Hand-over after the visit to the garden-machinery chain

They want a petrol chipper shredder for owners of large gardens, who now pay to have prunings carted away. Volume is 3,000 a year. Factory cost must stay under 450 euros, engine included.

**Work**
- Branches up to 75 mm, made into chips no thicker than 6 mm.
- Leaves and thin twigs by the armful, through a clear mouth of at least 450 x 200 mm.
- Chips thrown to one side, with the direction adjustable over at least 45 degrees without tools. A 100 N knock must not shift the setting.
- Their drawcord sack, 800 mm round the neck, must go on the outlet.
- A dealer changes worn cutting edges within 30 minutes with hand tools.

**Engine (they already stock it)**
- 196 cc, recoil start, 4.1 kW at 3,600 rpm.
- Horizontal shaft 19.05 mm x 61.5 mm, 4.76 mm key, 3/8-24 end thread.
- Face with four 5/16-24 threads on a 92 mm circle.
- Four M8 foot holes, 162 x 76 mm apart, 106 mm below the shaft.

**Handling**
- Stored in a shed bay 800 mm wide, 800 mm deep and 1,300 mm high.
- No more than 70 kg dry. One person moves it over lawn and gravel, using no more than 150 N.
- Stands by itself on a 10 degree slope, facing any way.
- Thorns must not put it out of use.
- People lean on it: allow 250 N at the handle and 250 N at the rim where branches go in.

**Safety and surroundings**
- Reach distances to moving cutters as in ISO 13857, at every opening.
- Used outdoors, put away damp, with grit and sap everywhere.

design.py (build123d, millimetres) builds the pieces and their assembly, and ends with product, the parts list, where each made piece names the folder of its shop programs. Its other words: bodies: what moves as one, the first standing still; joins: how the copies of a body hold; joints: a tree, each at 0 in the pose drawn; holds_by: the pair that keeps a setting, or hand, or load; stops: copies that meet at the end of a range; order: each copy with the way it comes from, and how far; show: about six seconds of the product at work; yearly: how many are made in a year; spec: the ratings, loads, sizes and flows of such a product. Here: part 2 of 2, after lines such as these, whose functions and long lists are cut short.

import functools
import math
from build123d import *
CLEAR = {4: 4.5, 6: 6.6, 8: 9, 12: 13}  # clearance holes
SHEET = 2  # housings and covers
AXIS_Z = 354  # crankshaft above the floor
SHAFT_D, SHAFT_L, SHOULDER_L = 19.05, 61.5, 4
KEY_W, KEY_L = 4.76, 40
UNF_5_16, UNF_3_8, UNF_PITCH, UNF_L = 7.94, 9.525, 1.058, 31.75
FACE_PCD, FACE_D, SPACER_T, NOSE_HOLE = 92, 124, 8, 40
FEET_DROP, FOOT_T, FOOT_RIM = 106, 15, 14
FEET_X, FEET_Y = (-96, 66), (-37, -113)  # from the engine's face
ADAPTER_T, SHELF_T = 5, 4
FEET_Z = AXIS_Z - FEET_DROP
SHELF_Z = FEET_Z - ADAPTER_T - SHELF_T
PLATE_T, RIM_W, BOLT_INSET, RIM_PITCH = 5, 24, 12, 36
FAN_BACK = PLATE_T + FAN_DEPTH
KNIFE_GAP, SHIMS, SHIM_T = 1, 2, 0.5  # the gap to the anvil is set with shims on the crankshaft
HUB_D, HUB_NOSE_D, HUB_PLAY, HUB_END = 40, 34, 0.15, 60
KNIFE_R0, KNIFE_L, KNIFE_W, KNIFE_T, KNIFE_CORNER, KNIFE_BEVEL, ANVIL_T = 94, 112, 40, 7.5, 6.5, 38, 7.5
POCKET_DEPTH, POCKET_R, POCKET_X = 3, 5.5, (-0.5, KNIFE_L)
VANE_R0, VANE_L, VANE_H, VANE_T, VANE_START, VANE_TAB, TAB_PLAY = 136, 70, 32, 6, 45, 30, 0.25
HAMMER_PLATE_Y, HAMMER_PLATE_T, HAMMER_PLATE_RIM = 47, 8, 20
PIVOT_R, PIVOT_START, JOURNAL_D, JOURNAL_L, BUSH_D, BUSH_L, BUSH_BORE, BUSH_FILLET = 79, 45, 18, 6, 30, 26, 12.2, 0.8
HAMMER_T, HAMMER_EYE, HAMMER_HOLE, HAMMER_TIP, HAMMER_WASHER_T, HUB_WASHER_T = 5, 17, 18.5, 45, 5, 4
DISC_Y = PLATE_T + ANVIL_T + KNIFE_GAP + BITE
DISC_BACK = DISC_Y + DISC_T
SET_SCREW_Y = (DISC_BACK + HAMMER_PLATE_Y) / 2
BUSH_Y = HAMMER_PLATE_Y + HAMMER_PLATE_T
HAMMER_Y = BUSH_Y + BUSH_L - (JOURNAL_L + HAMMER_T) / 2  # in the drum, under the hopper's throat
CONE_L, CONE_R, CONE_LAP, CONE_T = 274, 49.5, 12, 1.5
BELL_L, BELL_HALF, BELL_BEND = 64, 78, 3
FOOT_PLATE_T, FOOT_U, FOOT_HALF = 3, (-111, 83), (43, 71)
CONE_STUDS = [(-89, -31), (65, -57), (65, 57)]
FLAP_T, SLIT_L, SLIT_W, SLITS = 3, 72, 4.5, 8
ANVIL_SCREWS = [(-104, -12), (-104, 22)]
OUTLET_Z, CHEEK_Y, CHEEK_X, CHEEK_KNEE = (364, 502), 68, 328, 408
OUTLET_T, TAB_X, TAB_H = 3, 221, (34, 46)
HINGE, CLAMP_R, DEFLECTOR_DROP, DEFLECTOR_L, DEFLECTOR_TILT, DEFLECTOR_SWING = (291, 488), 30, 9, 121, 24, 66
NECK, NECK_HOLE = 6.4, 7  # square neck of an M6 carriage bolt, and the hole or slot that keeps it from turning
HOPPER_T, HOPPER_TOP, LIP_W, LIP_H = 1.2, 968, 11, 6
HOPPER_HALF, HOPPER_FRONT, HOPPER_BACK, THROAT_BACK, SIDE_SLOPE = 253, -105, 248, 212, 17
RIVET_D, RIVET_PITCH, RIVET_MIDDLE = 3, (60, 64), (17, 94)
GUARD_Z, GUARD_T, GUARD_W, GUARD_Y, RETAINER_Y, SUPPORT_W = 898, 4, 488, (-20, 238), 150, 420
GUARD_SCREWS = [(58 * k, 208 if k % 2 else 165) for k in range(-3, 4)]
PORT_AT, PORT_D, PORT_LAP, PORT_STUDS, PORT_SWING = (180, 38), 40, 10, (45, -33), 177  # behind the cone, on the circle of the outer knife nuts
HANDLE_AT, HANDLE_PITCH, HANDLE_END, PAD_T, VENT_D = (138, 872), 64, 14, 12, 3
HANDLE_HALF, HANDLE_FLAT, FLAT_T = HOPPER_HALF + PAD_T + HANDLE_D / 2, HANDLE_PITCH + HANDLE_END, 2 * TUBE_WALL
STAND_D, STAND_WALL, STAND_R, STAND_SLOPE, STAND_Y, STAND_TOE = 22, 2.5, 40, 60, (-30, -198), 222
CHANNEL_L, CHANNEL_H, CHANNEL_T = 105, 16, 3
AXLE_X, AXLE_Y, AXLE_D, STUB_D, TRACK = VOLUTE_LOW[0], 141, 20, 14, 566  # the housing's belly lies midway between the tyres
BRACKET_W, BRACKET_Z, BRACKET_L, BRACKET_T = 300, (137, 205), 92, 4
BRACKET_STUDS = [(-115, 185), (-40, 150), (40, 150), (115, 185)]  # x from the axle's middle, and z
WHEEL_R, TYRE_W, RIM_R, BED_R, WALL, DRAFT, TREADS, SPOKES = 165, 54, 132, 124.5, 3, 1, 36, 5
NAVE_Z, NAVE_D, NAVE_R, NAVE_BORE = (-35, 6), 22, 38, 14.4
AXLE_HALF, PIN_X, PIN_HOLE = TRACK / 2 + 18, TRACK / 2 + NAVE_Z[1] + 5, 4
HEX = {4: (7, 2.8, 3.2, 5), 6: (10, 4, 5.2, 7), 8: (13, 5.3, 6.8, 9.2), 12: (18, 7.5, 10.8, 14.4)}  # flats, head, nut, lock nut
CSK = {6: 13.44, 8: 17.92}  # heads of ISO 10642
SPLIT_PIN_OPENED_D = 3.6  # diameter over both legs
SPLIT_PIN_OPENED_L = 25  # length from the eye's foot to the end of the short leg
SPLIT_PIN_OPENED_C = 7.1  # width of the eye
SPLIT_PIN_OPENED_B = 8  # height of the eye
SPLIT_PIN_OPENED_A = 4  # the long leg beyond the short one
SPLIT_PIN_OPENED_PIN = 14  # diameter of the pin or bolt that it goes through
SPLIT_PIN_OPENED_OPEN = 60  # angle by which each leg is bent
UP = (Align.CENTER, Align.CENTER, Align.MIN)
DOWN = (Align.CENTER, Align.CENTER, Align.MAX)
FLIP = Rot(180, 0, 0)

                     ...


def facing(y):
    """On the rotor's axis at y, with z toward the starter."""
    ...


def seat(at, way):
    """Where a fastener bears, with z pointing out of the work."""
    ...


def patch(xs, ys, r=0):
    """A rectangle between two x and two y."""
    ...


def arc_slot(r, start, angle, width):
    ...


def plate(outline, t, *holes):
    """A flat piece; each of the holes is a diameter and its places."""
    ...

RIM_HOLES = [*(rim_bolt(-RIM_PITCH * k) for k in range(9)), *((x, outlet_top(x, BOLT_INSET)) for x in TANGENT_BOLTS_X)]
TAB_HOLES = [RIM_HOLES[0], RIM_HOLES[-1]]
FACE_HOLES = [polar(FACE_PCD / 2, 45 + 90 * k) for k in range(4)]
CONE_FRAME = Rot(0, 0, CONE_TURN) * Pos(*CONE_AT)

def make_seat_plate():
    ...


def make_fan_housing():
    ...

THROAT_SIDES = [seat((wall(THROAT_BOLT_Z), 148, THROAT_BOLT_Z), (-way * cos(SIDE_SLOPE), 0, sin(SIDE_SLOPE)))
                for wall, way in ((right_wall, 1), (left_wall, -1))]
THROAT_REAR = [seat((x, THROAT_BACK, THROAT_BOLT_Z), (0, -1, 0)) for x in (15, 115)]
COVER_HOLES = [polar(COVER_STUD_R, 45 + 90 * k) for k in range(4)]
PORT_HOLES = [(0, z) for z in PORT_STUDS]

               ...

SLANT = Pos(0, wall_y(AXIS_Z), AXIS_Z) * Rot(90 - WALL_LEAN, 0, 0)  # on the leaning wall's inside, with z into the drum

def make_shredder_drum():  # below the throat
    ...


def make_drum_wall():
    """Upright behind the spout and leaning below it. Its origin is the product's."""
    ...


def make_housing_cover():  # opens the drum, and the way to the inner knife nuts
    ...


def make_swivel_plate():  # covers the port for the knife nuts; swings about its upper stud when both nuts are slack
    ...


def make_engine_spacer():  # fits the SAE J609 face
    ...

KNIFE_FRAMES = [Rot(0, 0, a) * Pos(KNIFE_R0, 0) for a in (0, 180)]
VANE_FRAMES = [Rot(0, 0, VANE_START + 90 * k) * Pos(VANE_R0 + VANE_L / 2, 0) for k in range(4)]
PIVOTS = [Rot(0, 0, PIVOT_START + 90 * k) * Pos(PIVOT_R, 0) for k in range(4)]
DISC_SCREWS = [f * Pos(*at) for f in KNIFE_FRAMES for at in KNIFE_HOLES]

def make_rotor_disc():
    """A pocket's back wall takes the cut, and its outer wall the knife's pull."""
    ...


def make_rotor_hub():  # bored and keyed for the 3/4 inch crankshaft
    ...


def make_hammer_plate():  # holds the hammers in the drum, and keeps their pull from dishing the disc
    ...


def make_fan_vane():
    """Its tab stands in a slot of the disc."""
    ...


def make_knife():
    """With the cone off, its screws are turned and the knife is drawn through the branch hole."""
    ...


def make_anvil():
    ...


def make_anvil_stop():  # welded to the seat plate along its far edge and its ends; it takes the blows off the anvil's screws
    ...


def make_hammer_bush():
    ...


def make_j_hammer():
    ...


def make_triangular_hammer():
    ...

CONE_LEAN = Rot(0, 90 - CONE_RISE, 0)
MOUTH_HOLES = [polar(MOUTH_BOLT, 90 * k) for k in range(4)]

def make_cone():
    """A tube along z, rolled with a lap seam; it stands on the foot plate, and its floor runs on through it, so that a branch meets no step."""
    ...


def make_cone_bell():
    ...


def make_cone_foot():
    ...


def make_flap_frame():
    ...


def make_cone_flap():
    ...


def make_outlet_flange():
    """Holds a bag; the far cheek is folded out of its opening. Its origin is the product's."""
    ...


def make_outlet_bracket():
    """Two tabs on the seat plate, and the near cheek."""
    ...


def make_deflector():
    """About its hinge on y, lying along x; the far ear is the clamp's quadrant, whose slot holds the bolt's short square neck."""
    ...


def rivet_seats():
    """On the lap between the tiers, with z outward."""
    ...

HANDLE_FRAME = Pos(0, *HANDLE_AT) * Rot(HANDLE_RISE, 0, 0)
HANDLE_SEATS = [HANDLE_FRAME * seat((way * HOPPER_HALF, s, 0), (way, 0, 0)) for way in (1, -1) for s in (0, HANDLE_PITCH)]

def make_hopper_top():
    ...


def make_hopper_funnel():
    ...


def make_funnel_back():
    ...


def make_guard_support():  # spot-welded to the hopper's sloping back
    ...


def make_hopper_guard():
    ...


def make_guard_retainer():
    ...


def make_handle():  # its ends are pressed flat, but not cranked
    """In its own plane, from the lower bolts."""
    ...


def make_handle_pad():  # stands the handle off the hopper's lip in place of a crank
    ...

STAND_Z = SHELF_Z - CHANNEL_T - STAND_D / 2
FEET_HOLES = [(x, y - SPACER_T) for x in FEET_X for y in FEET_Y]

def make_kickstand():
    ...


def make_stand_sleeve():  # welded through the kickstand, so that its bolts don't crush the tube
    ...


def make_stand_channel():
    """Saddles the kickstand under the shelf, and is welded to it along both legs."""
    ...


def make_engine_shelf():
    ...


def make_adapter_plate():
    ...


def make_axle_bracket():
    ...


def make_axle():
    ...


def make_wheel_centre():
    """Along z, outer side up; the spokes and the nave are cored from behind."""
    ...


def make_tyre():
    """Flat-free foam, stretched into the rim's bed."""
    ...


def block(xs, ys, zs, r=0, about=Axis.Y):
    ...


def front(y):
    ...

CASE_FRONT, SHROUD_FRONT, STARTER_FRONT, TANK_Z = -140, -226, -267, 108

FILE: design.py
def make_engine_block():
    bosses = [(86, -16), (86, 12), (80, 66)]
    with BuildPart() as p:
        add(block((FEET_X[0] - FOOT_RIM, FEET_X[1] + FOOT_RIM), (FEET_Y[1] - FOOT_RIM, FEET_Y[0] + FOOT_RIM), (-FEET_DROP, FOOT_T - FEET_DROP), 4, Axis.Z))
        for y, deep, grow in ((-12, -12 - CASE_FRONT, 0), (-30, 12, 4)):  # crankcase, and the joint of its cover
            with BuildSketch(front(y)) as s:
                Polygon((-76, -92), (48, -92), (50, -50), (78, -25), (78, 50), (55, 88), (-76, 88), align=None)
                fillet(s.vertices().filter_by(lambda v: v.Y > -90), 18)
                offset(amount=grow, kind=Kind.INTERSECTION)
                if grow:
                    with Locations(*bosses):
                        Circle(10)
            extrude(amount=deep)
        with Locations(Rot(90, 0, 0)):
            Cylinder(FACE_D / 2, 12, align=UP)
            with Locations(*FACE_HOLES):
                Cylinder(UNF_5_16 / 2, 22, align=UP, mode=Mode.SUBTRACT)
            Cylinder(12.55, 30, align=UP, mode=Mode.SUBTRACT)
        with Locations(Pos(0, -78, 0) * Rot(0, -65, 0)):  # cylinder, fins, head and rocker cover
            Cylinder(42, 160, align=UP)
            with Locations(*[(0, 0, 100 + 9 * k) for k in range(7)]):
                Box(104, 104, 3)
            with Locations((0, 0, 175)):
                Box(92, 100, 32)
            with Locations((0, 0, 200)):
                Box(66, 84, 26)
        with Locations(Pos(50, -29, -60) * Rot(0, 68, 0)):  # oil filler and its cap
            Cylinder(12, 44, align=UP)
            with Locations((0, 0, 40)):
                Cylinder(15, 12, align=UP)
                Box(26, 6, 26, align=UP)
        with Locations(seat((FEET_X[1] + FOOT_RIM - 4, sum(FEET_Y) / 2, 8 - FEET_DROP), (1, 0, 0)),
                       seat((FEET_X[1] - 2, FEET_Y[1] - FOOT_RIM + 4, 8 - FEET_DROP), (0, -1, 0))):  # drain plugs
            Cylinder(7.5, 6, align=UP)
            add(hexagon(10, 12))
        with Locations(*[seat((x, -42, z), (0, -1, 0)) for x, z in bosses]):
            add(hexagon(10, 5))
        for x in (-30, 62):  # tank brackets
            add(block((x, x + 22), (-52, -28), (60, TANK_Z)))
        with Locations(seat((84, -40, TANK_Z - 12), (1, 0, 0))):
            add(hexagon(12, 6))
        with Locations((-165, -70, 90)):
            Cylinder(13, 32, align=UP)  # exhaust port
        with Locations(*[(x, y, -FEET_DROP) for x in FEET_X for y in FEET_Y]):
            Cylinder(CLEAR[8] / 2, FOOT_T, align=UP, mode=Mode.SUBTRACT)
    return p.part


def make_engine_shroud():
    """Fan shroud and recoil starter."""
    with BuildPart() as p:
        with BuildSketch(front(CASE_FRONT)) as s:
            Polygon((-60, -104), (100, -104), (100, 102), (-126, 102), (-126, -38), align=None)
            fillet(s.vertices().sort_by_distance((100, -104, 0))[0], 75)
            fillet(s.vertices().sort_by_distance((100, 102, 0))[0], 25)
            fillet(s.vertices().filter_by(lambda v: v.X < -50), 22)
        extrude(amount=CASE_FRONT - SHROUD_FRONT)
        fillet(p.faces().sort_by(Axis.Y)[0].edges(), 10)
        with BuildPart(mode=Mode.PRIVATE) as starter:
            high = SHROUD_FRONT - STARTER_FRONT
            with BuildSketch(Plane.XZ):
                with BuildLine():
                    dome = ThreePointArc((101, 0), (93, 23), (72, high - 4))
                    Polyline(dome @ 1, (37, high), (36, high - 1.5), (35, high), (0, high), (0, 0), dome @ 0)
                make_face()
            revolve(axis=Axis.Z)
            with BuildSketch(Plane.XY.offset(high - 8)):  # three rings of air slots
                for r in (44, 54, 64):
                    with PolarLocations(0, 6, start_angle=-20):
                        add(arc_slot(r, 10, 40, 5.5))
            extrude(amount=10, mode=Mode.SUBTRACT)
            with PolarLocations(0, 6, start_angle=-20):  # ribs between them
                with Locations(Pos(56, 0, high - 3) * Rot(0, 96, 0)):
                    Cylinder(3.5, 38)
            with PolarLocations(0, 6, start_angle=10):  # scallops, each with three slots
                with Locations(Pos(93, 0, 23) * Rot(0, 54, 0) * Pos(0, 0, 70) * Rot(90, 0, 0)):
                    Sphere(80, mode=Mode.SUBTRACT)
                with Locations(*[(83, 13 * k, 10) for k in (-1, 0, 1)]):
                    Box(11, 6, 30, align=UP, mode=Mode.SUBTRACT)
            with PolarLocations(104, 3, start_angle=58):
                Cylinder(11, 4, align=UP)
                add(hexagon(10, 10))
        with Locations(front(SHROUD_FRONT)):
            add(starter.part)
    return p.part


def make_engine_tank():
    with BuildPart() as p:
        for z, xs, ys, r in ((0, (-52, 100), (-234, -26), 16), (64, (-58, 98), (-232, -28), 16), (82, (-46, 84), (-218, -40), 14), (88, (-22, 64), (-196, -60), 10)):
            with BuildSketch(Plane.XY.offset(TANK_Z + z)):
                add(patch(xs, ys, r))
        loft(ruled=True)
        add(block((-55, 103), (-237, -23), (TANK_Z, TANK_Z + 5), 19, Axis.Z))  # seam
        add(block((-53, 101), (-84, -80), (TANK_Z, TANK_Z + 62)))  # edge of the front cover
        add(block((96.5, 102), (-212, -96), (TANK_Z + 12, TANK_Z + 58)), mode=Mode.SUBTRACT)  # sunk panel
        with BuildSketch(front(-229)):  # swept step on the front
            with BuildLine():
                arc = ThreePointArc((-42, TANK_Z + 46), (15, TANK_Z + 34), (72, TANK_Z + 5))
                Polyline(arc @ 1, (-36, TANK_Z + 5), arc @ 0)
            make_face()
        extrude(amount=8)
        with Locations((25, -157, TANK_Z + 80)):
            Cylinder(38, 10, align=UP)  # filler neck
    return p.part


def make_engine_covers():
    """Air cleaner, carburettor with its levers, silencer guard, filler cap, starter rope and grip."""
    with BuildPart() as p:
        with BuildSketch(front(-150)) as s:
            Polygon((-258, 56), (-152, -42), (-127, -42), (-127, 104), (-98, 104), (-98, 202), (-244, 190), align=None)
            fillet(s.vertices().filter_by(lambda v: v.X < -240), 16)
        extrude(amount=98)
        chamfer(p.faces().sort_by(Axis.Y)[0].edges().filter_by(lambda e: e.center().Z > 180 and e.center().X > -230), 12)
        with Locations(Pos(-127, -248, 31) * Rot(0, 0, 45), Pos(-98, -248, 175) * Rot(0, 0, 45)):
            Box(20, 20, 146, mode=Mode.SUBTRACT)  # facets down the cover's right edge
        add(block((-100, -98), (-212, -210), (146, 202)), mode=Mode.SUBTRACT)  # its seam
        with Locations(Pos(-256, -226, 76) * Rot(0, 6, 0)):
            Box(8, 24, 22)  # its clip
        with BuildSketch(front(-205)):
            add(patch((-188, -60), (104, 146), 18))  # recess for the controls
        extrude(amount=50, mode=Mode.SUBTRACT)
        with Locations(*[Pos(-216 + 20 * k, -205, 194 + 1.65 * k) * Rot(0, -4.7, 0) for k in range(6)]):
            Box(9, 44, 8, mode=Mode.SUBTRACT)  # louvres
        add(block((-130, -56), (-204, -160), (106, 142), 8))
        for x, z in ((-112, 116), (-84, 130)):
            add(block((x, x + 14), (-232, -200), (z, z + 10), 3))
        add(block((-226, -72), (-150, -30), (122, 196), 16))
        with Locations(*[(-200 + 17 * k, -88, 196) for k in range(7)]):
            Box(7, 80, 6, mode=Mode.SUBTRACT)
        with Locations((25, -157, TANK_Z + 90)):
            Cylinder(37, 15, align=UP)
            with PolarLocations(46, 8):
                Cylinder(12, 15, align=UP, mode=Mode.SUBTRACT)
            Cylinder(27, 19, align=UP)
        with Locations(Pos(0, -252, 0) * Rot(0, -52, 0)):
            with Locations((0, 0, 92.5)):
                Cylinder(2, 65, align=UP)
            with Locations((0, 0, 154)):
                Cylinder(11, 9, align=UP)
                Cylinder(7, 32, align=UP)
                with Locations(Pos(0, 0, 36) * Rot(0, 24, 0)):
                    add(block((-36, 34), (-9, 9), (-9, 9), 7))
    return p.part


def make_engine_shaft():
    """Along z from the engine's face, which is on z = 0."""
    with BuildPart() as p:
        with Locations((0, 0, SHOULDER_L)):
            Cylinder(12.5, 30 + SHOULDER_L, align=DOWN)
        Cylinder((SHAFT_D - 0.03) / 2, SHAFT_L, align=UP)
        with Locations((SHAFT_D / 2, 0, SHAFT_L)):
            Box(KEY_W, KEY_W, KEY_L + 2, align=DOWN, mode=Mode.SUBTRACT)
        with Locations((0, 0, SHAFT_L)):
            Cylinder(UNF_3_8 / 2, 30, align=DOWN, mode=Mode.SUBTRACT)
    return p.part


# ---------------------------------------------------------------- bought fasteners
def hexagon(flats, high):
    with BuildPart() as p:
        with BuildSketch():
            RegularPolygon(flats / 2, 6, major_radius=False)
        extrude(amount=high)
        chamfer(p.edges().group_by(Axis.Z)[-1], 0.04 * flats)
    return p.part


def make_bolt(d, length):
    with BuildPart() as p:
        add(hexagon(*HEX[round(d)][:2]))
        Cylinder(d / 2, length, align=DOWN)
    return p.part


def make_lock_nut(d):
    flats, _, nut, high = HEX[d]
    with BuildPart() as p:
        add(hexagon(flats, nut))
        with Locations((0, 0, nut)):
            Cone(0.45 * flats, 0.4 * flats, high - nut, align=UP)
        Hole(d / 2)
    return p.part


def make_washer(bore, outside, t):
    return plate(Circle(outside / 2), t, (bore, [(0, 0)]))


def make_socket_screw(d, length, head, key):
    """head: its outline (r, z) from the shank up to the top face; only the shank's top edge for a set screw."""
    top = head[-1][1]
    with BuildPart() as p:
        with BuildSketch(Plane.XZ):
            Polygon((0, -length), (d / 2, -length), *head, (0, top), align=None)
        revolve(axis=Axis.Z)
        with BuildSketch(Plane.XY.offset(top)):
            RegularPolygon(key / 2, 6, major_radius=False)
        extrude(amount=-0.7 * key, mode=Mode.SUBTRACT)
    return p.part


def make_cap_screw(d, length, head_d, key):
    return make_socket_screw(d, length, [(d / 2, 0), (head_d / 2, 0), (head_d / 2, d)], key)


def make_countersunk_screw(d, length, key):
    return make_socket_screw(d, length, [(d / 2, (d - CSK[d]) / 2), (CSK[d] / 2, 0)], key)


def dome(d, high):
    with BuildPart() as p:
        r = (d * d / 4 + high * high) / (2 * high)
        with Locations((0, 0, high - r)):
            Sphere(r)
        split(bisect_by=Plane.XY)
    return p.part


def make_rivet():
    with BuildPart() as p:
        Cylinder(RIVET_D / 2, 2 * HOPPER_T, align=DOWN)
        with Locations(Pos(), Pos(0, 0, -2 * HOPPER_T) * FLIP):
            add(dome(1.75 * RIVET_D, 0.6 * RIVET_D))
    return p.part


def make_carriage_bolt(length, head, neck):
    with BuildPart() as p:
        add(dome(head, 3.5))
        Box(NECK, NECK, neck, align=DOWN)
        Cylinder(3, length, align=DOWN)
    return p.part


def make_weld_stud():
    with BuildPart() as p:
        Cylinder(4.5, 1, align=UP)
        Cylinder(4, 16, align=UP)
    return p.part


def make_wing_nut():
    with BuildPart() as p:
        with BuildSketch(Plane.XZ):
            with Locations((11.4, 11.9)):
                Circle(5.1)
            Polygon((3, 1), (6, 1), (15, 8.5), (7, 14), (3, 7), align=None)
            mirror(about=Plane.YZ)
        extrude(amount=1.15, both=True)
        Cone(6.5, 5, 8, align=UP)
        Hole(3)
    return p.part


def make_split_pin_opened_pin():
    gap = 0.01 * SPLIT_PIN_OPENED_D  # half the play between the legs
    r = (SPLIT_PIN_OPENED_C - SPLIT_PIN_OPENED_D) / 2 + gap  # inside of the eye
    h = SPLIT_PIN_OPENED_B - SPLIT_PIN_OPENED_C / 2  # its centre
    r_foot = (h * h + gap * gap - r * r) / (2 * (r - gap))
    x, z = (r_foot + gap) * r / (r_foot + r), r_foot * h / (r_foot + r)
    with BuildPart() as pin:
        for side, length in ((1, SPLIT_PIN_OPENED_L + SPLIT_PIN_OPENED_A), (-1, SPLIT_PIN_OPENED_L)):
            with BuildSketch() as section:  # half-round wire, the flat inside
                Circle(SPLIT_PIN_OPENED_D / 2)
                with Locations((side * (gap - SPLIT_PIN_OPENED_D), 0)):
                    Rectangle(2 * SPLIT_PIN_OPENED_D, 2 * SPLIT_PIN_OPENED_D, mode=Mode.SUBTRACT)
            bend, turn = SPLIT_PIN_OPENED_D, math.radians(SPLIT_PIN_OPENED_OPEN)
            x_bent, z_bent = side * (gap + bend - bend * math.cos(turn)), -SPLIT_PIN_OPENED_PIN - bend * math.sin(turn)
            tail = length - SPLIT_PIN_OPENED_PIN - bend * turn
            with BuildLine(Plane.XZ) as leg:
                Line((side * gap, 0), (side * gap, -SPLIT_PIN_OPENED_PIN))
                TangentArc((side * gap, -SPLIT_PIN_OPENED_PIN), (x_bent, z_bent), tangent=(0, -1))
                Line((x_bent, z_bent), (x_bent + side * tail * math.sin(turn), z_bent - tail * math.cos(turn)))
            sweep(section.sketch, path=leg.line)
        with BuildLine(Plane.XZ) as eye_line:
            foot = TangentArc((-gap, 0), (-x, z), tangent=(0, 1))
            eye = TangentArc((-x, z), (x, z), tangent=foot % 1)
            TangentArc((x, z), (gap, 0), tangent=eye % 1)
        sweep(section.sketch, path=eye_line.line)
    return pin.part


# ---------------------------------------------------------------- places
def behind(seats, grip):
    """Where the nuts bear, for bolts on these seats."""
    return [s * Pos(0, 0, -grip) * FLIP for s in seats]


cone_base = facing(0) * CONE_FRAME
cone_axis = cone_base * Pos(0, 0, FOOT_PLATE_T) * CONE_LEAN

mouth = cone_axis * Pos(BELL_HALF - CONE_R - CONE_LAP / 2, 0, CONE_L + BELL_L)
engine = Pos(0, -SPACER_T, AXIS_Z)
pocket_floor, rotor_back = facing(DISC_Y + POCKET_DEPTH), facing(DISC_BACK)
hub = facing(HUB_END)
wheels = [Plane(origin=(AXLE_X + way * TRACK / 2, AXLE_Y, WHEEL_R), x_dir=(0, *polar(1, -3)), z_dir=(way, 0, 0)).location for way in (1, -1)]
hammers = [facing(HAMMER_Y) * at * FLIP for at in PIVOTS]
rim_seats = [facing(0) * Pos(*at) for at in RIM_HOLES[1:-1]]
tab_seats = [facing(-OUTLET_T) * Pos(*at) for at in TAB_HOLES]
port = facing(FAN_BACK) * Pos(*PORT_AT)
throat_seats = THROAT_SIDES + THROAT_REAR

flap_seats = [mouth * Pos(*at, CONE_T + FLAP_T + SHEET) for at in MOUTH_HOLES]
guard_seats = [Pos(*at, GUARD_Z + GUARD_T + SHEET) for at in GUARD_SCREWS]
stud_seats = [*(cone_base * Pos(*at) for at in CONE_STUDS), *(SLANT * Pos(*at, -SHEET) * FLIP for at in COVER_HOLES),
              *(port * Pos(*at) * FLIP for at in PORT_HOLES), *(seat((AXLE_X + x, FAN_BACK, z), (0, 1, 0)) for x, z in BRACKET_STUDS)]
hinge_seat = seat((HINGE[0], -OUTLET_T, HINGE[1]), (0, -1, 0))
clamp_seat = Pos(HINGE[0] + CLAMP_R, CHEEK_Y - OUTLET_T, HINGE[1]) * Rot(90, 0, 0)

if __name__ == "__main__":
    bolt_16, bolt_20, nut_8, nut_6 = make_bolt(8, 16), make_bolt(8, 20), make_lock_nut(8), make_lock_nut(6)
    bolt_35, bolt_60, bolt_12, nut_12, bolt_6 = make_bolt(8, 35), make_bolt(8, 60), make_bolt(12, 55), make_lock_nut(12), make_bolt(6, 16)
    face_bolt, knife_screw, carriage, stud = make_bolt(UNF_5_16, UNF_L), make_countersunk_screw(8, 25, 5), make_carriage_bolt(16, 16, 4), make_weld_stud()
    anvil_screw, set_screw = make_countersunk_screw(6, 12, 4), make_socket_screw(8, 8, [(4, 0)], 4)
    spring_8, shim = make_washer(8.1, 14.8, 2), make_washer(20, 28, SHIM_T)
    rivet, split_pin, wheel, tyre, adapter = make_rivet(), make_split_pin_opened_pin(), make_wheel_centre(), make_tyre(), make_adapter_plate()
    knife, vane, bush, j_hammer, tri_hammer = make_knife(), make_fan_vane(), make_hammer_bush(), make_j_hammer(), make_triangular_hammer()
    assembly = Compound(children=[
        facing(PLATE_T) * make_seat_plate(),  # Seat plate-1
        facing(0) * make_engine_spacer(),  # Engine spacer-1
        engine * make_engine_block(),  # Engine-1
        engine * make_engine_shroud(),  # Engine shroud-1
        engine * make_engine_tank(),  # Engine tank-1
        engine * make_engine_covers(),  # Engine covers-1
        facing(-SPACER_T) * FLIP * make_engine_shaft(),  # Engine shaft-1
        *[facing(PLATE_T) * Pos(*at) * FLIP * spring_8 for at in FACE_HOLES],  # Engine washer
        *[facing(PLATE_T + 2) * Pos(*at) * FLIP * face_bolt for at in FACE_HOLES],  # Engine bolt
        *[Pos(x, -SPACER_T, FEET_Z - ADAPTER_T) * adapter for x in FEET_X],  # Adapter plate
        Pos(0, 0, SHELF_Z) * make_engine_shelf(),  # Engine shelf-1
        Pos() * make_kickstand(),  # Kickstand-1
        *[Pos(*at, STAND_Z - STAND_D / 2) * make_stand_sleeve() for at in FEET_HOLES[2:]],  # Stand sleeve
        Pos(FEET_X[1], 0, SHELF_Z - CHANNEL_T) * make_stand_channel(),  # Stand channel-1
        *[Pos(*at, SHELF_Z) * FLIP * bolt_35 for at in FEET_HOLES[:2]],  # Shelf bolt
        *[Pos(*at, STAND_Z - STAND_D / 2) * FLIP * bolt_60 for at in FEET_HOLES[2:]],  # Kickstand bolt
        *[Pos(*at, FEET_Z + FOOT_T) * nut_8 for at in FEET_HOLES],  # Foot nut
        facing(PLATE_T + ANVIL_T) * CONE_FRAME * make_anvil(),  # Anvil-1
        facing(2 * PLATE_T) * CONE_FRAME * make_anvil_stop(),  # Anvil stop-1
        *[cone_base * Pos(*at) * anvil_screw for at in ANVIL_SCREWS],  # Anvil screw
        *[facing(SHOULDER_L - SPACER_T + k * SHIM_T) * FLIP * shim for k in range(SHIMS)],  # Shim
        rotor_back * make_rotor_disc(),  # Rotor disc-1
        hub * make_rotor_hub(),  # Rotor hub-1
        facing(BUSH_Y) * make_hammer_plate(),  # Hammer plate-1
        *[rotor_back * at * Pos(0, -VANE_T / 2) * Rot(-90, 0, 0) * vane for at in VANE_FRAMES],  # Fan vane
        *[pocket_floor * at * knife for at in KNIFE_FRAMES],  # Knife
        *[pocket_floor * at * Pos(0, 0, KNIFE_T) * knife_screw for at in DISC_SCREWS],  # Knife screw
        *[rotor_back * at * FLIP * nut_8 for at in DISC_SCREWS],  # Knife nut
        *[facing(BUSH_Y) * at * FLIP * bush for at in PIVOTS],  # Hammer bush
        *[at * j_hammer for at in hammers[::2]],  # J hammer
        *[at * tri_hammer for at in hammers[1::2]],  # Triangular hammer
        *[facing(BUSH_Y + BUSH_L) * at * FLIP * make_washer(13, 35, HAMMER_WASHER_T) for at in PIVOTS],  # Hammer washer
        *[facing(BUSH_Y + BUSH_L + HAMMER_WASHER_T) * at * FLIP * bolt_12 for at in PIVOTS],  # Hammer bolt
        *[facing(HAMMER_PLATE_Y) * at * nut_12 for at in PIVOTS],  # Hammer nut
        facing(SHAFT_L - SPACER_T - 2) * Pos(SHAFT_D / 2, 0) * Box(KEY_W, KEY_W, KEY_L, align=UP),  # Key-1
        *[facing(SET_SCREW_Y) * seat(Vector(way) * (r + 8), way) * set_screw for way, r in (((1, 0, 0), (SHAFT_D + KEY_W) / 2), ((0, 1, 0), (SHAFT_D - 0.03) / 2))],  # Set screw
        hub * FLIP * make_washer(10.5, 28, HUB_WASHER_T),  # Hub washer-1
        facing(HUB_END + HUB_WASHER_T) * FLIP * make_washer(10.2, 18.1, 2.2),  # Hub spring washer-1
        facing(HUB_END + HUB_WASHER_T + 2.2) * FLIP * make_cap_screw(UNF_3_8, UNF_L, 14.3, 7.94),  # Hub screw-1
        facing(PLATE_T) * make_fan_housing(),  # Fan housing-1
        facing(FAN_BACK) * make_shredder_drum(),  # Shredder drum-1
        Pos() * make_drum_wall(),  # Drum wall-1
        SLANT * Pos(0, 0, -2 * SHEET) * make_housing_cover(),  # Housing cover-1
        port * Pos(0, 0, -SHEET) * make_swivel_plate(),  # Swivel plate-1
        *[at * stud for at in stud_seats],  # Stud
        *[at * Pos(0, 0, FOOT_PLATE_T) * nut_8 for at in stud_seats[:3]],  # Cone nut
        *[at * Pos(0, 0, SHEET) * nut_8 for at in stud_seats[3:9]],  # Cover nut
        *[at * bolt_20 for at in rim_seats + tab_seats],  # Rim bolt
        *[at * nut_8 for at in behind(rim_seats, PLATE_T + SHEET) + behind(tab_seats, OUTLET_T + PLATE_T + SHEET)],  # Rim nut
        cone_base * make_cone_foot(),  # Cone foot-1
        cone_axis * make_cone(),  # Cone-1
        mouth * make_cone_bell(),  # Cone bell-1
        mouth * Pos(0, 0, CONE_T) * make_cone_flap(),  # Cone flap-1
        mouth * Pos(0, 0, CONE_T + FLAP_T) * make_flap_frame(),  # Flap frame-1
        *[at * bolt_6 for at in flap_seats],  # Flap bolt
        *[at * Rot(0, 0, 90 * k + 90) * nut_6 for k, at in enumerate(behind(flap_seats, CONE_T + FLAP_T + SHEET))],  # Flap nut
        Rot(90, 0, 0) * make_outlet_bracket(),  # Outlet bracket-1
        Pos() * make_outlet_flange(),  # Outlet flange-1
        Pos(HINGE[0], 0, HINGE[1]) * Rot(0, DEFLECTOR_TILT, 0) * make_deflector(),  # Deflector-1
        hinge_seat * make_bolt(4, 80),  # Hinge bolt-1
        behind([hinge_seat], CHEEK_Y + 2 * OUTLET_T)[0] * make_lock_nut(4),  # Hinge nut-1
        clamp_seat * make_carriage_bolt(20, 14, 2.7),  # Clamp bolt-1
        behind([clamp_seat], 2 * OUTLET_T)[0] * make_washer(6.4, 12, 1.6),  # Clamp washer-1
        behind([clamp_seat], 2 * OUTLET_T + 1.6)[0] * make_washer(6.1, 11.8, 1.6),  # Clamp spring washer-1
        behind([clamp_seat], 2 * OUTLET_T + 3.2)[0] * Rot(0, 0, 20) * make_wing_nut(),  # Wing nut-1
        Pos() * make_hopper_top(),  # Hopper top-1
        Pos() * make_hopper_funnel(),  # Hopper funnel-1
        Pos() * make_funnel_back(),  # Funnel back-1
        *[at * Pos(0, 0, HOPPER_T) * rivet for at in rivet_seats()],  # Rivet
        *[at * bolt_16 for at in throat_seats],  # Throat bolt
        *[at * nut_8 for at in behind(throat_seats, HOPPER_T + SHEET)],  # Throat nut
        Pos() * make_guard_support(),  # Guard support-1
        Pos(0, 0, GUARD_Z) * make_hopper_guard(),  # Hopper guard-1
        Pos(0, 0, GUARD_Z + GUARD_T) * make_guard_retainer(),  # Guard retainer-1
        *[at * carriage for at in guard_seats],  # Guard screw
        *[at * nut_6 for at in behind(guard_seats, GUARD_T + 2 * SHEET)],  # Guard nut
        HANDLE_FRAME * make_handle(),  # Handle-1
        *[HANDLE_FRAME * Plane((x, 0, 0), (0, 1, 0), (1, 0, 0)).location * make_handle_pad() for x in (HOPPER_HALF, -HOPPER_HALF - PAD_T)],  # Handle pad
        *[at * make_bolt(8, 30) for at in behind(HANDLE_SEATS, HOPPER_T)],  # Handle bolt
        *[at * Pos(0, 0, PAD_T + FLAT_T) * make_washer(8.4, 24, 2) for at in HANDLE_SEATS],  # Handle washer
        *[at * Pos(0, 0, PAD_T + FLAT_T + 2) * nut_8 for at in HANDLE_SEATS],  # Handle nut
        Pos(AXLE_X, 0, 0) * make_axle_bracket(),  # Axle bracket-1
        Pos(AXLE_X, AXLE_Y, WHEEL_R) * Rot(0, 90, 0) * make_axle(),  # Axle-1
        *[at * Pos(0, 0, BRACKET_T) * nut_8 for at in stud_seats[9:]],  # Axle nut
        *[at * wheel for at in wheels],  # Wheel centre
        *[at * tyre for at in wheels],  # Tyre
        *[at * Pos(0, 0, NAVE_Z[1] + 0.5) * make_washer(15, 28, 2.5) for at in wheels],  # Wheel washer
        *[Pos(AXLE_X + way * PIN_X, AXLE_Y, WHEEL_R + STUB_D / 2) * Rot(0, 0, 90) * split_pin for way in (1, -1)],  # Split pin
    ])


def made(name, material, finish):
    return {name: {"folder": name.lower().replace(" ", "_"), "material": material, "finish": finish}}


def bought(part, *names, **more):
    return {name: {"bought": part, **more} for name in names}


def thread(male, d, pitch, start, end):
    return {"male": male, "d": d, "pitch": pitch, "from": start, "to": end}


def copies(name, *numbers):
    """Copies of a piece: the first so many, or from one number to another."""
    first, last = numbers if len(numbers) == 2 else (1, *numbers)
    return [f"{name}-{k}" for k in range(first, last + 1)]


def put(names, way=(0, 0, 1), travel=40):
    return {"put": names if isinstance(names, list) else [names], "from": list(way), "travel": travel}


def screw_on(names, seats, travel=25):
    """One step for each fastener, along the axis of its seat."""
    return [{"put": [name], "path": [list(Plane(at).z_dir * travel)]} for name, at in zip(names, seats)]


S235, S355, DC01, ORANGE, BLACK, ZINC = "mild steel S235", "structural steel S355", "steel DC01", "#e8641b paint", "dark grey paint", "zinc steel"
ENGINE = "four-stroke petrol engine 196 cc, 4.1 kW at 3600 rpm, with recoil starter and 3/4 inch keyed shaft"
AHEAD, ASTERN, RIGHT, LEFT, BELOW = (0, -1, 0), (0, 1, 0), (1, 0, 0), (-1, 0, 0), (0, 0, -1)
CONE_WAY, HATCH_WAY = Plane(cone_axis).z_dir, -Plane(SLANT).z_dir
HAMMERS = ["J hammer-1", "Triangular hammer-1", "J hammer-2", "Triangular hammer-2"]

product = {
    "name": "Petrol chipper shredder",
    "yearly": 3000,
    "pieces": {
        **made("Seat plate", S235, BLACK), **made("Engine spacer", S235, ZINC), **made("Adapter plate", S235, ZINC),
        **made("Engine shelf", S235, BLACK), **made("Kickstand", S355, BLACK), **made("Anvil", "tool steel O1", "blackened steel"),
        **made("Rotor disc", S355, BLACK), **made("Rotor hub", S235, BLACK), **made("Fan vane", S235, BLACK),
        **made("Knife", "tool steel O1", "blackened steel"), **made("Hammer bush", "case-hardening steel 16MnCr5", "blackened steel"),
        **made("J hammer", "alloy steel 42CrMo4", "blackened steel"), **made("Triangular hammer", "alloy steel 42CrMo4", "blackened steel"),
        **made("Fan housing", DC01, BLACK), **made("Shredder drum", DC01, BLACK), **made("Drum wall", DC01, BLACK),
        **made("Housing cover", DC01, BLACK), **made("Swivel plate", DC01, BLACK),
        **made("Cone foot", S235, ORANGE), **made("Cone", DC01, ORANGE), **made("Cone bell", DC01, ORANGE),
        **made("Cone flap", "rubber EPDM", "black rubber"), **made("Flap frame", DC01, ORANGE),
        **made("Outlet bracket", S235, BLACK), **made("Outlet flange", S235, BLACK), **made("Deflector", S235, ORANGE),
        **made("Hopper top", DC01, ORANGE), **made("Hopper funnel", DC01, ORANGE), **made("Funnel back", DC01, ORANGE),
        **made("Guard support", DC01, ORANGE),
        **made("Hopper guard", "rubber EPDM", "black rubber"), **made("Guard retainer", DC01, BLACK), **made("Handle", S235, BLACK),
        **made("Handle pad", S235, BLACK), **made("Axle bracket", S235, BLACK), **made("Axle", S235, BLACK),
        **made("Wheel centre", "PP", "grey plastic"), **made("Tyre", "foam", "black rubber"), **made("Stand sleeve", S235, BLACK),
        **made("Stand channel", S235, BLACK), **made("Anvil stop", S235, BLACK), **made("Hammer plate", S235, BLACK),
        **bought(ENGINE, "Engine", material="cast aluminium", finish="aluminium", grams=11900,
                 threads=[thread(False, UNF_5_16, UNF_PITCH, [x, -22, z], [x, 0, z]) for x, z in FACE_HOLES]),
        **bought(ENGINE, "Engine shroud", material="pressed steel", finish="grey paint", grams=1100),
        **bought(ENGINE, "Engine tank", material="steel", finish="light grey paint", grams=900),
        **bought(ENGINE, "Engine covers", material="pressed steel", finish="dark grey paint", grams=1000),
        **bought(ENGINE, "Engine shaft", material="forged steel", finish="steel", grams=250,
                 threads=[thread(False, UNF_3_8, UNF_PITCH, [0, 0, SHAFT_L - 30], [0, 0, SHAFT_L])]),
        **bought("hexagon bolt 5/16-24 UNF x 31.75, grade 5", "Engine bolt", material="steel", finish=ZINC, grams=17,
                 threads=[thread(True, UNF_5_16, UNF_PITCH, [0, 0, -UNF_L], [0, 0, 0])]),
        **bought("socket cap screw 3/8-24 UNF x 31.75", "Hub screw", material="steel", finish="blackened steel", grams=27,
                 threads=[thread(True, UNF_3_8, UNF_PITCH, [0, 0, -UNF_L], [0, 0, 0])]),
        **bought("square parallel key 4.76 x 4.76 x 40, steel C45", "Key", material="steel C45", finish="bright steel", grams=7),
        **bought("hardened washer DIN 6340, 10.5 x 28 x 4", "Hub washer", material="hardened steel", finish="blackened steel", grams=17),
        **bought("hardened washer DIN 6340, 13 x 35 x 5", "Hammer washer", material="hardened steel", finish="blackened steel", grams=33),
        **bought("large washer ISO7093 M8, 24 x 2", "Handle washer", material="mild steel", finish=ZINC, grams=6),
        **bought("spring lock washer M10, DIN 127 B, 10.2 x 18.1 x 2.2", "Hub spring washer", material=ZINC, finish=ZINC, grams=3),
        **bought("spring lock washer M8, DIN 127 B, 8.1 x 14.8 x 2", "Engine washer", material=ZINC, finish=ZINC, grams=2),
        **bought("spring lock washer M6, DIN 127 B, 6.1 x 11.8 x 1.6", "Clamp spring washer", material=ZINC, finish=ZINC, grams=1),
        **bought("shim ring 20 x 28 x 0.5, steel, DIN 988", "Shim", material="steel", finish="bright steel", grams=1.2),
        **bought("weld stud M8 x 16, ISO 13918 PT, steel 4.8", "Stud", material=S235, finish=ZINC, grams=6,
                 threads=[thread(True, 8, 1.25, [0, 0, 2], [0, 0, 16])]),
        **bought("carriage bolt M6 x 16, DIN 603, class 4.6, zinc plated", "Guard screw", material=ZINC, finish=ZINC, grams=6,
                 threads=[thread(True, 6, 1, [0, 0, -16], [0, 0, -5])]),
        **bought("carriage bolt with small head and short neck M6 x 20, ISO 8678, zinc plated", "Clamp bolt", material=ZINC, finish=ZINC, grams=7,
                 threads=[thread(True, 6, 1, [0, 0, -20], [0, 0, -4])]),
        **bought("wing nut M6, German form, span 33, steel", "Wing nut", material="mild steel", finish=ZINC, grams=9,
                 threads=[thread(False, 6, 1, [0, 0, 0], [0, 0, 8])]),
        **bought("opened split pin ISO1234 4 x 25, in 14 mm pin, zinc-plated steel", "Split pin", material="mild steel", finish=ZINC, grams=3, set=True),

        **bought("ISO4017 M8x16", "Throat bolt"), **bought("ISO4017 M8x20", "Rim bolt"), **bought("ISO4017 M8x30", "Handle bolt"),
        **bought("ISO4017 M8x35", "Shelf bolt"), **bought("ISO4017 M8x60", "Kickstand bolt"), **bought("ISO4017 M12x55", "Hammer bolt"),
        **bought("ISO4017 M6x16", "Flap bolt"), **bought("ISO4017 M4x80", "Hinge bolt"), **bought("ISO10642 M8x25", "Knife screw"),
        **bought("ISO10642 M6x12", "Anvil screw"), **bought("ISO4026 M8x8", "Set screw"),  # both go in with thread locker
        **bought("RIVET 3x2.4", "Rivet"),
        **bought("ISO7040 M8", "Foot nut", "Cone nut", "Cover nut", "Rim nut", "Throat nut", "Handle nut", "Axle nut", "Knife nut"),
        **bought("ISO7040 M12", "Hammer nut"), **bought("ISO7040 M6", "Flap nut", "Guard nut"), **bought("ISO10511 M4", "Hinge nut"),
        **bought("ISO7089 M14", "Wheel washer"), **bought("ISO7089 M6", "Clamp washer"),
    },

    "bodies": {
        "frame": ["Seat plate-1"],
        "rotor": ["Engine shaft-1", "Key-1", "Rotor hub-1", "Rotor disc-1", "Hammer plate-1", "Hub washer-1", "Hub spring washer-1", "Hub screw-1",
                  *copies("Shim", SHIMS), *copies("Set screw", 2), *copies("Knife", 2),
                  *(c for name in ("Fan vane", "Knife nut", "Knife screw", "Hammer bolt", "Hammer bush", "Hammer washer", "Hammer nut") for c in copies(name, 4))],
        **{f"hammer {k}": [name] for k, name in enumerate(HAMMERS, 1)},
        "deflector": ["Deflector-1"],
        "swivel plate": ["Swivel plate-1"],
        "right wheel": ["Wheel centre-1", "Tyre-1"],
        "left wheel": ["Wheel centre-2", "Tyre-2"],
    },
    "joins": [
        *([name, "Rotor disc-1", "weld"] for name in ["Rotor hub-1", *copies("Fan vane", 4)]), ["Hammer plate-1", "Rotor hub-1", "weld"],
        *([name, "Shredder drum-1", "weld"] for name in ("Fan housing-1", "Drum wall-1")),  # all round
        *([name, "Seat plate-1", "weld"] for name in ["Anvil stop-1", *copies("Stud", 3)]),
        *([name, "Drum wall-1", "weld"] for name in copies("Stud", 4, 7)),
        *([name, "Fan housing-1", "weld"] for name in copies("Stud", 8, 13)),
        *([name, "Cone-1", "weld"] for name in ("Cone foot-1", "Cone bell-1")),
        ["Funnel back-1", "Hopper funnel-1", "weld"], ["Guard support-1", "Hopper top-1", "weld"],
        ["Outlet flange-1", "Outlet bracket-1", "weld"], ["Axle-1", "Axle bracket-1", "weld"],
        *([name, "Kickstand-1", "weld"] for name in ["Stand channel-1", *copies("Stand sleeve", 2)]),
        *([f"Tyre-{k}", f"Wheel centre-{k}", "press"] for k in (1, 2)),  # stretched over the rim, and tight in its bed
        *([name, "Axle-1", "stake"] for name in copies("Split pin", 2)),  # their legs are bent open
    ],
    "joints": [
        {"name": "rotor", "type": "hinge", "on": "frame", "moves": "rotor", "at": [0, 0, AXIS_Z], "axis": [0, 1, 0]},
        *({"name": f"hammer {k}", "type": "hinge", "on": "rotor", "moves": f"hammer {k}", "at": list(at.position), "axis": [0, 1, 0], "holds_by": "load"}
          for k, at in enumerate(hammers, 1)),
        {"name": "deflector", "type": "hinge", "on": "frame", "moves": "deflector", "at": [HINGE[0], 0, HINGE[1]], "axis": [0, 1, 0],
         "range": [0, DEFLECTOR_SWING], "holds_by": ["Deflector-1", "Outlet flange-1"]},
        {"name": "swivel plate", "type": "hinge", "on": "frame", "moves": "swivel plate", "at": list(stud_seats[7].position), "axis": [0, -1, 0],
         "range": [0, PORT_SWING], "holds_by": ["Swivel plate-1", "Fan housing-1"]},
        *({"name": name, "type": "hinge", "on": "frame", "moves": name, "at": list(at.position), "axis": [1, 0, 0]}
          for name, at in zip(("right wheel", "left wheel"), wheels)),
    ],
    "stops": [
        *({"joint": "deflector", "at": at, "between": ["Deflector-1", "Clamp bolt-1"]} for at in (0, DEFLECTOR_SWING)),
        *({"joint": "swivel plate", "at": at, "between": ["Swivel plate-1", name]} for at, name in ((0, "Stud-9"), (PORT_SWING, "Shredder drum-1"))),
    ],
    "order": [
        put(["Engine-1", "Engine shroud-1", "Engine tank-1", "Engine covers-1", "Engine shaft-1"]),
        put(copies("Adapter plate", 2), BELOW), put("Engine shelf-1", BELOW),
        {"group": "stand", "steps": [put("Kickstand-1"), put(copies("Stand sleeve", 2)), put("Stand channel-1")]}, put("@stand", BELOW),
        put(copies("Shelf bolt", 2) + copies("Kickstand bolt", 2), BELOW, 70),
        *({"put": [name], "path": [[0, 0, 14], [math.copysign(200, x), 0, 0]]} for name, (x, _) in zip(copies("Foot nut", 4), FEET_HOLES)),
        put("Engine spacer-1", ASTERN, 70),
        {"group": "plate", "steps": [
            put("Seat plate-1"), put(copies("Stud", 3), AHEAD), put("Anvil stop-1", ASTERN), put("Anvil-1", ASTERN), put(copies("Anvil screw", 2), AHEAD)]},
        put("@plate", ASTERN, 90), put(copies("Engine washer", 4), ASTERN), put(copies("Engine bolt", 4), ASTERN, 90),
        *(put(name, ASTERN, 70) for name in copies("Shim", SHIMS)), put("Key-1", ASTERN, 50),
        {"group": "rotor", "steps": [
            put("Rotor disc-1"), put("Rotor hub-1", ASTERN, 70), put(copies("Fan vane", 4), ASTERN), put("Hammer plate-1", ASTERN),
            put(copies("Knife", 2), AHEAD), put(copies("Knife screw", 4), AHEAD), put(copies("Knife nut", 4), ASTERN, 60),
            put(copies("Hammer bush", 4), ASTERN), put(HAMMERS, ASTERN), put(copies("Hammer washer", 4), ASTERN),
            *(put(name, Plane(at).y_dir, 240) for name, at in zip(copies("Hammer nut", 4), hammers)),
            put(copies("Hammer bolt", 4), ASTERN, 80)]},
        put("@rotor", ASTERN, 80), put("Hub washer-1", ASTERN), put("Hub spring washer-1", ASTERN), put("Hub screw-1", ASTERN, 60),
        put("Set screw-1", RIGHT, 280), put("Set screw-2", travel=280),
        {"group": "axle", "steps": [put("Axle bracket-1"), put("Axle-1", RIGHT, 2 * AXLE_HALF)]},
        {"group": "housing", "steps": [
            put("Fan housing-1"), put(copies("Stud", 8, 13), ASTERN), put("Shredder drum-1", ASTERN), put("Drum wall-1", ASTERN), put(copies("Stud", 4, 7), HATCH_WAY),
            {"put": ["@axle"], "path": [[0, 17, 0], [0, 0, -80]]},
            *({"put": [name], "path": [[0, 13.5, 0], [0, 0, -100]]} for name in copies("Axle nut", 4)),
            put("Swivel plate-1", ASTERN), put(copies("Cover nut", 5, 6), ASTERN)]},
        put("@housing", ASTERN, 140),
        *({"put": [f"Rim {name}-{k}"], "path": [[0, lift, 0], [x, 0, z]]} for name, lift in (("bolt", -21), ("nut", 15)) for k, (x, z) in enumerate(RIM_HOLES[1:-1], 1)),
        {"group": "cone", "steps": [
            put("Cone foot-1"), put("Cone-1", AHEAD), put("Cone bell-1", CONE_WAY), put("Cone flap-1", CONE_WAY), put("Flap frame-1", CONE_WAY),
            put(copies("Flap bolt", 4), CONE_WAY), put(copies("Flap nut", 4), -CONE_WAY, 15)]},
        {"put": ["@cone"], "path": [[0, -16.5, 0], [300, 0, 0]]},
        *({"put": [name], "path": [[0, -14, 0], away]} for name, away in zip(copies("Cone nut", 3), ([200, 0, 0], [200, 0, 0], [0, 0, 200]))),
        {"group": "outlet", "steps": [
            put("Outlet flange-1"), put("Outlet bracket-1", LEFT, 60), put("Deflector-1", RIGHT, 80), put("Hinge bolt-1", AHEAD, 90), put("Hinge nut-1", ASTERN, 60),
            {"put": ["Clamp bolt-1"], "path": [[0, -24, 0], [0, 0, 80]]},
            *(put(name, ASTERN, 60) for name in ("Clamp washer-1", "Clamp spring washer-1", "Wing nut-1"))]},
        put("@outlet", RIGHT, 80),
        *({"put": [f"Rim {name}-{k}"], "path": [[0, lift, 0], [0, 0, z], [200, 0, 0]]} for name, lift in (("bolt", -21), ("nut", 15)) for k, z in ((10, -30), (11, 30))),
        *(step for k, way in ((1, RIGHT), (2, LEFT)) for step in (
            {"group": f"wheel {k}", "steps": [put(f"Wheel centre-{k}"), put(f"Tyre-{k}", way, 70)]},
            put(f"@wheel {k}", way, 70), put(f"Wheel washer-{k}", way), put(f"Split pin-{k}", travel=20))),
        {"group": "funnel", "steps": [put("Hopper funnel-1"), put("Funnel back-1", ASTERN)]},
        {"group": "hopper", "steps": [
            put("Hopper top-1"), put("Guard support-1", travel=120), put("Hopper guard-1", travel=80), put("Guard retainer-1", travel=80),
            put(copies("Guard screw", 7), travel=80),
            *({"put": [name], "path": [[0, 0, -15], [-x, 80 - y, 0], [0, 0, -220]]} for name, (x, y) in zip(copies("Guard nut", 7), GUARD_SCREWS)),
            put("@funnel", BELOW), *screw_on(copies("Rivet", 16), rivet_seats())]},
        put("@hopper", travel=120),
        *({"put": [name], "path": [list(Plane(at).z_dir * 50), list(Vector(0, wall_y(AXIS_Z) - 25, AXIS_Z) - (at * Pos(0, 0, 50)).position), [0, 150, 0]]}
          for name, at in zip(copies("Throat bolt", 4), throat_seats)),
        *screw_on(copies("Throat nut", 4), behind(throat_seats, 0)),
        put("Handle pad-1", RIGHT), put("Handle pad-2", LEFT), put("Handle-1", ASTERN, 200),
        *screw_on(copies("Handle bolt", 4), behind(HANDLE_SEATS, 0), 35),
        *screw_on(copies("Handle washer", 4), HANDLE_SEATS), *screw_on(copies("Handle nut", 4), HANDLE_SEATS),
        put("Housing cover-1", HATCH_WAY), put(copies("Cover nut", 4), HATCH_WAY),
    ],
    "show": [
        {"move": {"deflector": 45}, "seconds": 1.2}, {"move": {"deflector": 10}, "seconds": 1}, {"move": {"rotor": 2880}, "seconds": 4, "steady": True},
    ],
    "spec": {
        "mates": [["Engine spacer-1", f"PCD {FACE_PCD}"]],
        "loads": [
            {"joint": "rotor", "newton_metres": 13},
            {"on": "Anvil-1", "newtons": 4000, "way": list(-Plane(cone_base).x_dir)},
            *({"on": name, "newtons": force, "way": list(BELOW)} for name, force in (("Handle-1", 250), ("Cone bell-1", 250), ("Deflector-1", 100))),
        ],
    },
}
